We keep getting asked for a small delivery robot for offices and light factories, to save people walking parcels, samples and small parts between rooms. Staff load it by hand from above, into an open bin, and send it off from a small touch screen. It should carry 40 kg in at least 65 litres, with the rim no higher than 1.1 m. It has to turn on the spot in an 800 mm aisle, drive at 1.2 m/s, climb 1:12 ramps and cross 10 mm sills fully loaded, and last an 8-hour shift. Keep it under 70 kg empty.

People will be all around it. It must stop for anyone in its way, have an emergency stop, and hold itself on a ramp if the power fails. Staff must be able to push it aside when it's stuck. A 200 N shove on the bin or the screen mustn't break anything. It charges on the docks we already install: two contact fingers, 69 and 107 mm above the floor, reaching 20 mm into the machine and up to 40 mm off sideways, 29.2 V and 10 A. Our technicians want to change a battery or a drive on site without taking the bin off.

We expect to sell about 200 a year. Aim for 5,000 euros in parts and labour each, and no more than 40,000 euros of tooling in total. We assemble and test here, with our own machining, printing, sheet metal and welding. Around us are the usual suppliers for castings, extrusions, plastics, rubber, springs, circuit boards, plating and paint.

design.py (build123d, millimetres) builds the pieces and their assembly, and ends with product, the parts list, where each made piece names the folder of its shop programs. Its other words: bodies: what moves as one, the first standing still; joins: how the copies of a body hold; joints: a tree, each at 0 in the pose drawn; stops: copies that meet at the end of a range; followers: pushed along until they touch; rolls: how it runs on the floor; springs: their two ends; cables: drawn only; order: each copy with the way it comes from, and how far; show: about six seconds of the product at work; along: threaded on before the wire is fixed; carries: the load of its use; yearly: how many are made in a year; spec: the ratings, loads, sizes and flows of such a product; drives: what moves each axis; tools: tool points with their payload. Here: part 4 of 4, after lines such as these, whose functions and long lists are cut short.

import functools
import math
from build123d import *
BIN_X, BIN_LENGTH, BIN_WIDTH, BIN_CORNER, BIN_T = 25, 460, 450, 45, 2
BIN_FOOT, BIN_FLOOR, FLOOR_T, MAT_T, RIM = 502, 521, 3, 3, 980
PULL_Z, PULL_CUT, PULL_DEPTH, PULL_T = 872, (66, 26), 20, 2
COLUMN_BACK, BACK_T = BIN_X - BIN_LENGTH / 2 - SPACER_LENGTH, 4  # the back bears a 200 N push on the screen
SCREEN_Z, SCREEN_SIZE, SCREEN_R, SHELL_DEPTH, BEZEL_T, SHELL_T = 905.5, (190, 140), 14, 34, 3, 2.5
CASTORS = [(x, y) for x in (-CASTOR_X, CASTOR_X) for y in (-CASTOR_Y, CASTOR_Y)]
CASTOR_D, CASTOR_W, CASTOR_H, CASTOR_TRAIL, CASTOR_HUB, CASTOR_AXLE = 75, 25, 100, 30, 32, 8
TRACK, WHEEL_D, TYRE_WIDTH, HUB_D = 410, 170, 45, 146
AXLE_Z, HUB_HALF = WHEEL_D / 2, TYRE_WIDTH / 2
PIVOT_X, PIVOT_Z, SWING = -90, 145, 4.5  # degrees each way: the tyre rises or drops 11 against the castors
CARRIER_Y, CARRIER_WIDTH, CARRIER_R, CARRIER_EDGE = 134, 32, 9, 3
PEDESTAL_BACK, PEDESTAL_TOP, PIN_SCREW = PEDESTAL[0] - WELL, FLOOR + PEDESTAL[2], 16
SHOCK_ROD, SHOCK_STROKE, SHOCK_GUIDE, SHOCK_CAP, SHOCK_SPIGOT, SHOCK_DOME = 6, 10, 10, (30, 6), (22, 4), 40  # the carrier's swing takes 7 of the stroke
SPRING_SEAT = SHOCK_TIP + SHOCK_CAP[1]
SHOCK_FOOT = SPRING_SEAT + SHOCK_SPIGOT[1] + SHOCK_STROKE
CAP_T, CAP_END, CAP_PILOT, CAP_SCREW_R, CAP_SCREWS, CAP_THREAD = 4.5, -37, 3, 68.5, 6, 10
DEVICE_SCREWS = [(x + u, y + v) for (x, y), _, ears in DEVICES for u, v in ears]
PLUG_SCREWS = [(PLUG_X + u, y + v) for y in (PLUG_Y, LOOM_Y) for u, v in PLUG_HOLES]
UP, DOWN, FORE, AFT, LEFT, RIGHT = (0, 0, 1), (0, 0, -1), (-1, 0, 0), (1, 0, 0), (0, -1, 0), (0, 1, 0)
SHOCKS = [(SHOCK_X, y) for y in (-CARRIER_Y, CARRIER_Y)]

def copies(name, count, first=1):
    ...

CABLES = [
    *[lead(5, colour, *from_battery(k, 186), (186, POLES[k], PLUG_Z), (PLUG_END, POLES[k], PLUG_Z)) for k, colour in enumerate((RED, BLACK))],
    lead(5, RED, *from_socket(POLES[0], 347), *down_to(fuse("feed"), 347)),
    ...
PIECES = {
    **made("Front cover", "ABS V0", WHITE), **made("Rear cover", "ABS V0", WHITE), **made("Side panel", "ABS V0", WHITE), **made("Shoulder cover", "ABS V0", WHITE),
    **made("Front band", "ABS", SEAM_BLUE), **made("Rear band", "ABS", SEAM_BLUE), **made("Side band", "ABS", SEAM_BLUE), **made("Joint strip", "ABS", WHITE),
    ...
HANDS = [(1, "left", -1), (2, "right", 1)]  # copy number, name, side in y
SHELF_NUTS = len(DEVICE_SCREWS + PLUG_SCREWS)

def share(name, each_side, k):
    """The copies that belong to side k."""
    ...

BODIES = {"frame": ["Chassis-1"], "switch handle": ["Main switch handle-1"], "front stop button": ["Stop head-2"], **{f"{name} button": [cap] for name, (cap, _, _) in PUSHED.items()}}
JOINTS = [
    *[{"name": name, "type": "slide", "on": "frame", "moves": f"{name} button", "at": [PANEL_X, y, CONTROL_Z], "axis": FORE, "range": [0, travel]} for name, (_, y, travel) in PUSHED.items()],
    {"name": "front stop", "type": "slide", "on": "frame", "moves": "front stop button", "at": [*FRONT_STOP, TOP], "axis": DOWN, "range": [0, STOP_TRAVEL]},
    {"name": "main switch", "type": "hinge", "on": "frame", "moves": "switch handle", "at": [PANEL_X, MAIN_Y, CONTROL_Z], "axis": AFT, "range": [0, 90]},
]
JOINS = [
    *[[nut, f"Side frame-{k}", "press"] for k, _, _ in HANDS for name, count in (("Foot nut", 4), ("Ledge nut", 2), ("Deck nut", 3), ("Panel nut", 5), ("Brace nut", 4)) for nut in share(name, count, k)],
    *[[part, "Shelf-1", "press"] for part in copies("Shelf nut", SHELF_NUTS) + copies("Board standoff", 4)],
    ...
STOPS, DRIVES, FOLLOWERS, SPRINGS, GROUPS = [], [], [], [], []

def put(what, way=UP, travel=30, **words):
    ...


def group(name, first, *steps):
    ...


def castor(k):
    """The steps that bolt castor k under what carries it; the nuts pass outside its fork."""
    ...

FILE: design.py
for k, hand, s in HANDS:
    one, out, back = lambda name: f"{name}-{k}", (0, s, 0), (0, -s, 0)
    inner_rings, outer_rings, bushes, buffers = (share(name, 2, k) for name in ("Bearing inner ring", "Bearing outer ring", "Bush", "Stop buffer"))
    BODIES[f"{hand} carrier"] = [*map(one, ("Carrier", "Axle clamp", "Axle", "Stator key", "Stator", "Encoder reader", "Shim", "Lead sleeve", "Lead bush", "Brake body", "Castor pad", "Castor plate")), *bushes, *inner_rings,
                                 *[part for name, count in (("Clamp screw", 2), ("Pad screw", 2), ("Brake screw", 4), ("Castor screw", 4), ("Castor nut", 4)) for part in share(name, count, k)]]
    BODIES[f"{hand} wheel"] = [*map(one, ("Hub", "Tyre", "Magnet ring", "Hub cap", "Shaft seal", "Encoder ring", "Brake disc")), *share("Hub screw", CAP_SCREWS, k), *outer_rings]
    BODIES[f"{hand} shock rod"] = [one("Shock rod")]
    JOINTS += [{"name": f"{hand} suspension", "type": "hinge", "on": "frame", "moves": f"{hand} carrier", "at": [PIVOT_X, s * CARRIER_Y, PIVOT_Z], "axis": LEFT, "range": [-SWING, SWING], "holds_by": "load"},
               {"name": f"{hand} drive", "type": "hinge", "on": f"{hand} carrier", "moves": f"{hand} wheel", "at": [0, s * TRACK / 2, AXLE_Z], "axis": LEFT},
               {"name": f"{hand} shock", "type": "slide", "on": "frame", "moves": f"{hand} shock rod", "at": [*SHOCKS[k - 1], SHOCK_FOOT], "axis": UP, "range": [0, SHOCK_STROKE]}]
    FOLLOWERS.append({"joint": f"{hand} shock", "between": [one("Shock rod"), one("Carrier")], "toward": -1})
    SPRINGS.append({"copy": one("Shock spring"), "from": [f"{hand} shock rod", [*SHOCKS[k - 1], SPRING_SEAT]], "to": ["frame", [*SHOCKS[k - 1], PEDESTAL_TOP]]})
    DRIVES.append({"joint": f"{hand} drive", "by": [one("Stator"), one("Magnet ring")], "rated": 5, "peak": 12, "speed": 810, "brake": True})
    STOPS += [{"joint": f"{hand} suspension", "at": at, "between": [one("Carrier"), buffer]} for at, buffer in zip((SWING, -SWING), buffers)]
    JOINS += [*[[part, one("Carrier"), "press"] for part in bushes], *[[part, one("Axle"), "press"] for part in (one("Stator"), one("Lead bush"))],
              [outer_rings[0], one("Hub cap"), "press"], [outer_rings[1], one("Hub"), "press"], [one("Shaft seal"), one("Hub cap"), "press"], [one("Tyre"), one("Hub"), "overmould"],
              *[[one(a), one(b), "glue"] for a, b in (("Magnet ring", "Hub"), ("Encoder ring", "Hub cap"), ("Encoder reader", "Stator"))]]
    # The motor's lead comes with its plug on: its bare end is threaded through the axle to the stator, and the cap slides on over the plug.
    GROUPS += [  # the bearings are pressed into hub and cap by their outer rings; a jig then leads the rotor over the stator against the magnets' pull
        group(f"{hand} rotor", one("Hub"), put(one("Tyre"), out, 60), put([inner_rings[1], outer_rings[1]], back, 65), put(one("Magnet ring"), back, 45)),
        group(f"{hand} cap", one("Hub cap"), put([inner_rings[0], outer_rings[0]], out, 20), put(one("Shaft seal"), back, 12), put(one("Encoder ring"), out, 10)),
        group(f"{hand} drive", one("Axle"), put(one("Stator key"), UP, 15), put(one("Stator"), out, 50), put(one("Encoder reader"), back, 110),
              {"put": [one("Lead sleeve")], "in_place": "threaded"}, put(one("Lead bush"), back, 15), put(one("Shim"), out, 20),
              put(f"@{hand} cap", back, 85), put(f"@{hand} rotor", out, 60), put(share("Hub screw", CAP_SCREWS, k), back, 15)),
        group(f"{hand} carrier", one("Carrier"), put(bushes[0], LEFT, 20), put(bushes[1], RIGHT, 20), put([one("Brake body"), one("Brake disc")], out), put(share("Brake screw", 4, k), back, 45)),
        group(f"{hand} castor", one("Castor pad"), *castor(k)),
        group(f"{hand} shock", one("Shock plate"), put(one("Shock spring"), DOWN), put([one("Shock body"), one("Shock rod")], DOWN, 95), put(one("Shock nut"), UP, 55)),
        group(f"{hand} frame", one("Side frame"), put(share("Foot nut", 4, k), UP, 6), put(share("Ledge nut", 2, k) + share("Deck nut", 3, k), DOWN, 6), put(share("Panel nut", 5, k), back, 6),
              put(share("Brace nut", 4, k)[:2], (s, 0, 0), 6), put(share("Brace nut", 4, k)[2:], (-s, 0, 0), 6)),
        group(f"{hand} panel", one("Side panel"), put(one("Side band"), back, 10)),
    ]
for k, (x, y) in enumerate(CASTORS, 1):
    BODIES[f"castor fork {k}"], BODIES[f"castor wheel {k}"] = [f"Castor fork-{k}"], [f"Castor wheel-{k}"]
    JOINTS += [{"name": f"castor swivel {k}", "type": "hinge", "on": "frame" if x > 0 else f"{HANDS[k - 1][1]} carrier", "moves": f"castor fork {k}", "at": [x, y, CASTOR_H], "axis": UP},
               {"name": f"castor roll {k}", "type": "hinge", "on": f"castor fork {k}", "moves": f"castor wheel {k}", "at": [x + CASTOR_TRAIL, y, CASTOR_D / 2], "axis": LEFT}]

GROUPS += [
    group("strap", "Battery strap-1", put("Battery pad-1", DOWN, 95)),
    group("front scanner", "Scanner stand-1", put("Front scanner-1"), put(copies("Scanner screw", 4), DOWN, 10)),
    group("rear scanner", "Scanner stand-2", put("Rear scanner-1"), put(copies("Scanner screw", 2, 5), DOWN, 10)),
    group("contacts", "Charge block-1", put(copies("Bar post", 4), FORE, 15), put(copies("Charge bar", 2), AFT), put(copies("Bar screw", 4), AFT, 40),
          put(copies("Ring terminal", 2) + copies("Bar washer", 2), FORE, 15), put(copies("Spring washer", 4), FORE, 15), put(copies("Bar nut", 4), FORE, 15)),
    group("shelf", "Shelf-1", put(copies("Shelf nut", SHELF_NUTS), DOWN, 6), put(copies("Board standoff", 4), DOWN, 15), put(copies("Grommet", 2), UP, 10), put(copies("Drive socket", 2), DOWN, 15), put(copies("Drive socket nut", 2), UP, 15),
          put(["Motor driver-1", "Computer-1", "Converter-1", "Router-1", "Fuse block-1", "Busbar-1", "Safety controller-1", "Precharge resistor-1", *copies("Relay", 2), *copies("Safety relay", 2),
               "Precharge relay-1", *copies("Brake economiser", 2), "Battery socket-1", "Loom socket-1", "Interface board-1"]),
          put(copies("Device screw", len(DEVICE_SCREWS)) + copies("Socket screw", len(PLUG_SCREWS)) + copies("Board screw", 4), UP, 80)),
    group("deck", "Deck-1", put(copies("Shoulder standoff", 4), DOWN, 15), put(copies("Tail standoff", 4), AFT, 15), put(copies("Tail screw", 4), FORE, 12), put(copies("Spacer", 6)), put(copies("Spacer screw", 6), DOWN, 15),
          put("Depth camera-1", FORE), put(copies("Camera screw", 2), AFT, 12), put(copies("Light board", 2), AFT), put(copies("Light screw", 4), AFT, 10)),
    group("front cover", "Front cover-1", put("Front band-1", UP, 60), put(copies("Joint strip", 2), AFT), put("Bumper-1", FORE, 100)),
    group("rear cover", "Rear cover-1", put("Rear band-1", UP, 40), put(copies("Joint strip", 2, 3), FORE), put("Grille-1", AFT), put("Speaker-1", FORE, 130), put(copies("Speaker screw", 4), AFT, 15), put(copies("Speaker nut", 4), FORE, 12),
          put(["Stop body-1", "Stop head-1"], AFT), put(["Main switch head-1", "Main switch handle-1"], AFT), put(["Button body-1", "Reset cap-1"], AFT, 40), put(["Button body-2", "Start cap-1"], AFT, 40),
          put(["Release body-1", "Release cap-1"], AFT, 40), put(["Charger socket-1", "Service socket-1"], AFT, 40),
          put(["Stop nut-1", "Main switch nut-1", *copies("Button nut", 2), "Release nut-1", *copies("Socket nut", 2)], FORE, 35), put("Stop contacts-1", FORE), put("Main switch contacts-1", FORE)),
    # The front stop button's lead comes up through the deck's notch, with slack to clip its contacts on while the shoulder is held above the deck.
    group("shoulder", "Shoulder cover-1", put(copies("Tail lens", 2), FORE, 15), put(["Stop body-2", "Stop head-2"]), put("Stop nut-2", DOWN, 35), put("Stop contacts-2", DOWN)),
    group("column", "Column back-1", put(copies("Light standoff", 4), AFT, 15), put(copies("Light board", 2, 3), FORE), put(copies("Light screw", 4, 5), FORE, 10), put(copies("Spacer", 2, 7), AFT), put(copies("Tie screw", 2), FORE, 15)),
    group("column cover", "Column cover-1", put("Bar lens-1", AFT, 40), put("Wake button-1", RIGHT), put("Wake nut-1", LEFT, 15)),
    group("bezel", "Screen bezel-1", put(copies("Bezel insert", 4), AFT, 10), put("Display-1", FORE)),
    group("bin wall", "Bin wall-1", put("Bin rib-1", AFT)),
    group("bin", "Bin floor-1", put("Bin liner-1"), put("@bin wall", UP, 480), put("Bin mat-1", UP, 460), put("Pull-1", LEFT), put("Pull-2", RIGHT), put("Bin collar-1", UP, 110), put("Bin rim-1", UP, 90)),
]
ORDER = [
    *GROUPS, {"put": ["Chassis-1"]},
    put(copies("Battery stop", 2), UP, 80), put(copies("Bracket screw", 4), UP, 12), put(copies("Stop buffer", 4), UP, 12),
    put(copies("Pedestal", 2), UP, 80), put(copies("Pedestal screw", 4, 5), FORE, 20), put(copies("Pedestal screw", 4), DOWN, 20),
    put("@left carrier", UP, 160), put("@right carrier", UP, 160), put(copies("Pivot pin", 2), RIGHT, 70), put(copies("Pin screw", 4), AFT, 22),
    put("@left shock", UP, 50), put("@right shock", UP, 50), put(copies("Shock screw", 8), UP, 20),
    put("@left castor", DOWN, 90), put("@right castor", DOWN, 90), put(copies("Pad screw", 4), DOWN, 25), *castor(3), *castor(4),
    put("@left drive", LEFT, 130), put("@right drive", RIGHT, 130),  # plug and lead go ahead through the brake and the open channel, and hang there until the shelf is on
    put(copies("Axle clamp", 2), UP, 60), put(copies("Clamp screw", 4), UP, 30),
    put("Battery-1", UP, 210), put("@strap", UP, 110),
    put("@contacts", AFT), put(copies("Block washer", 2), AFT), put(copies("Block screw", 2), AFT, 35), put("@front scanner"), put("@rear scanner"), put("Inclinometer-1"), put(copies("Bracket screw", 10, 5), UP, 12),
    put("@left frame"), put("@right frame"), put(copies("Foot screw", 8), DOWN, 15),
    put("@shelf", UP, 260), put(copies("Shelf screw", 4), UP, 12), put(copies("Drive plug", 2), DOWN, 15), put(["Battery plug-1", "Loom plug-1"], AFT, 8),
    put("Cross brace-1", FORE), put("Cross brace-2", AFT), put(copies("Brace screw", 4), FORE, 12), put(copies("Brace screw", 4, 5), AFT, 12),
    put("@deck", UP, 100), put(copies("Deck screw", 6), UP, 12),
    put("@front cover", FORE, 160), put("@rear cover", AFT, 160), put("@left panel", LEFT), put("@right panel", RIGHT), put(share("Panel screw", 5, 1), LEFT, 12), put(share("Panel screw", 5, 2), RIGHT, 12),
    put("@shoulder", UP, 150), put(copies("Shoulder screw", 4), UP, 12),
    put("@column"), put(copies("Column foot screw", 2), UP, 15), put("@column cover", FORE, 40), put(copies("Column screw", 2), LEFT, 10), put(copies("Column screw", 2, 3), RIGHT, 10),
    put("Screen shell-1", FORE), put(copies("Shell washer", 4), FORE, 45), put(copies("Shell screw", 4), FORE, 45), put("@bezel", FORE, 45), put(copies("Bezel screw", 4), AFT, 35),
    put("@bin", UP, 480), put(copies("Bin screw", 4), UP, 15), {"put": copies("Tie screw", 2, 3), "path": [[40, 0, 0], [0, 0, 200]]}, {"put": copies("Hole plug", 2), "path": [[20, 0, 0], [0, 0, 200]]},
]
# Service, with bin and shoulder left on: the side panels drop 5 and come off, and then the end covers, each with one plug; that opens the shelf, the tail boards and the castors.
# A drive is unplugged, and once its clamp is off it draws out sideways through its brake, with lead and plug; a key has 165 between clamp and shelf.
# The battery is unplugged behind the shelf, lifted by its side handles and slid out at the front, once strap and front scanner are off; its leads trail behind it.
PAYLOAD, PUSH = 40, 200  # kg in the bin; N from a hand, which bin and screen must bear unharmed

product = {
    "name": "Indoor delivery robot",
    "yearly": 200,
    "pieces": PIECES,
    "bodies": BODIES,
    "joins": JOINS,
    "joints": JOINTS,
    "stops": STOPS,
    "followers": FOLLOWERS,
    "springs": SPRINGS,
    "drives": DRIVES,
    "rolls": {"along": FORE, "wheels": [*[[f"{hand} drive", f"Tyre-{k}"] for k, hand, _ in HANDS], *[[f"castor roll {k}", f"Castor wheel-{k}"] for k in range(1, 5)]]},
    "tools": [{"on": "Bin floor-1", "at": [BIN_X, 0, BIN_FLOOR + FLOOR_T], "payload_kg": PAYLOAD}],
    "carries": [{"on": ["Bin floor-1"], "newtons": PAYLOAD * 9.81}],
    "cables": CABLES,
    "order": ORDER,
    "show": [
        {"move": {"roll": 900}, "seconds": 2},
        {"light": True, "seconds": 0.7},
        {"move": {"roll": 800, **{f"castor swivel {k}": 180 for k in range(1, 5)}}, "seconds": 0.8},
        {"move": {"roll": 0}, "seconds": 1.7},
    ],
    "spec": {"size": [None, None, RIM], "grams": 60000, "volts": 25.6, "watts": 100, "run_hours": 8, "ip": 20,
             "loads": [{"on": "Screen shell-1", "newtons": PUSH, "way": AFT, "at": [COLUMN_BACK - BACK_T - SHELL_DEPTH, 0, SCREEN_Z + SCREEN_SIZE[1] / 2]},
                       {"on": "Bin wall-1", "newtons": PUSH, "way": RIGHT, "at": [BIN_X + BIN_LENGTH / 2 - BIN_CORNER, -BIN_WIDTH / 2, PULL_Z]}]},
}
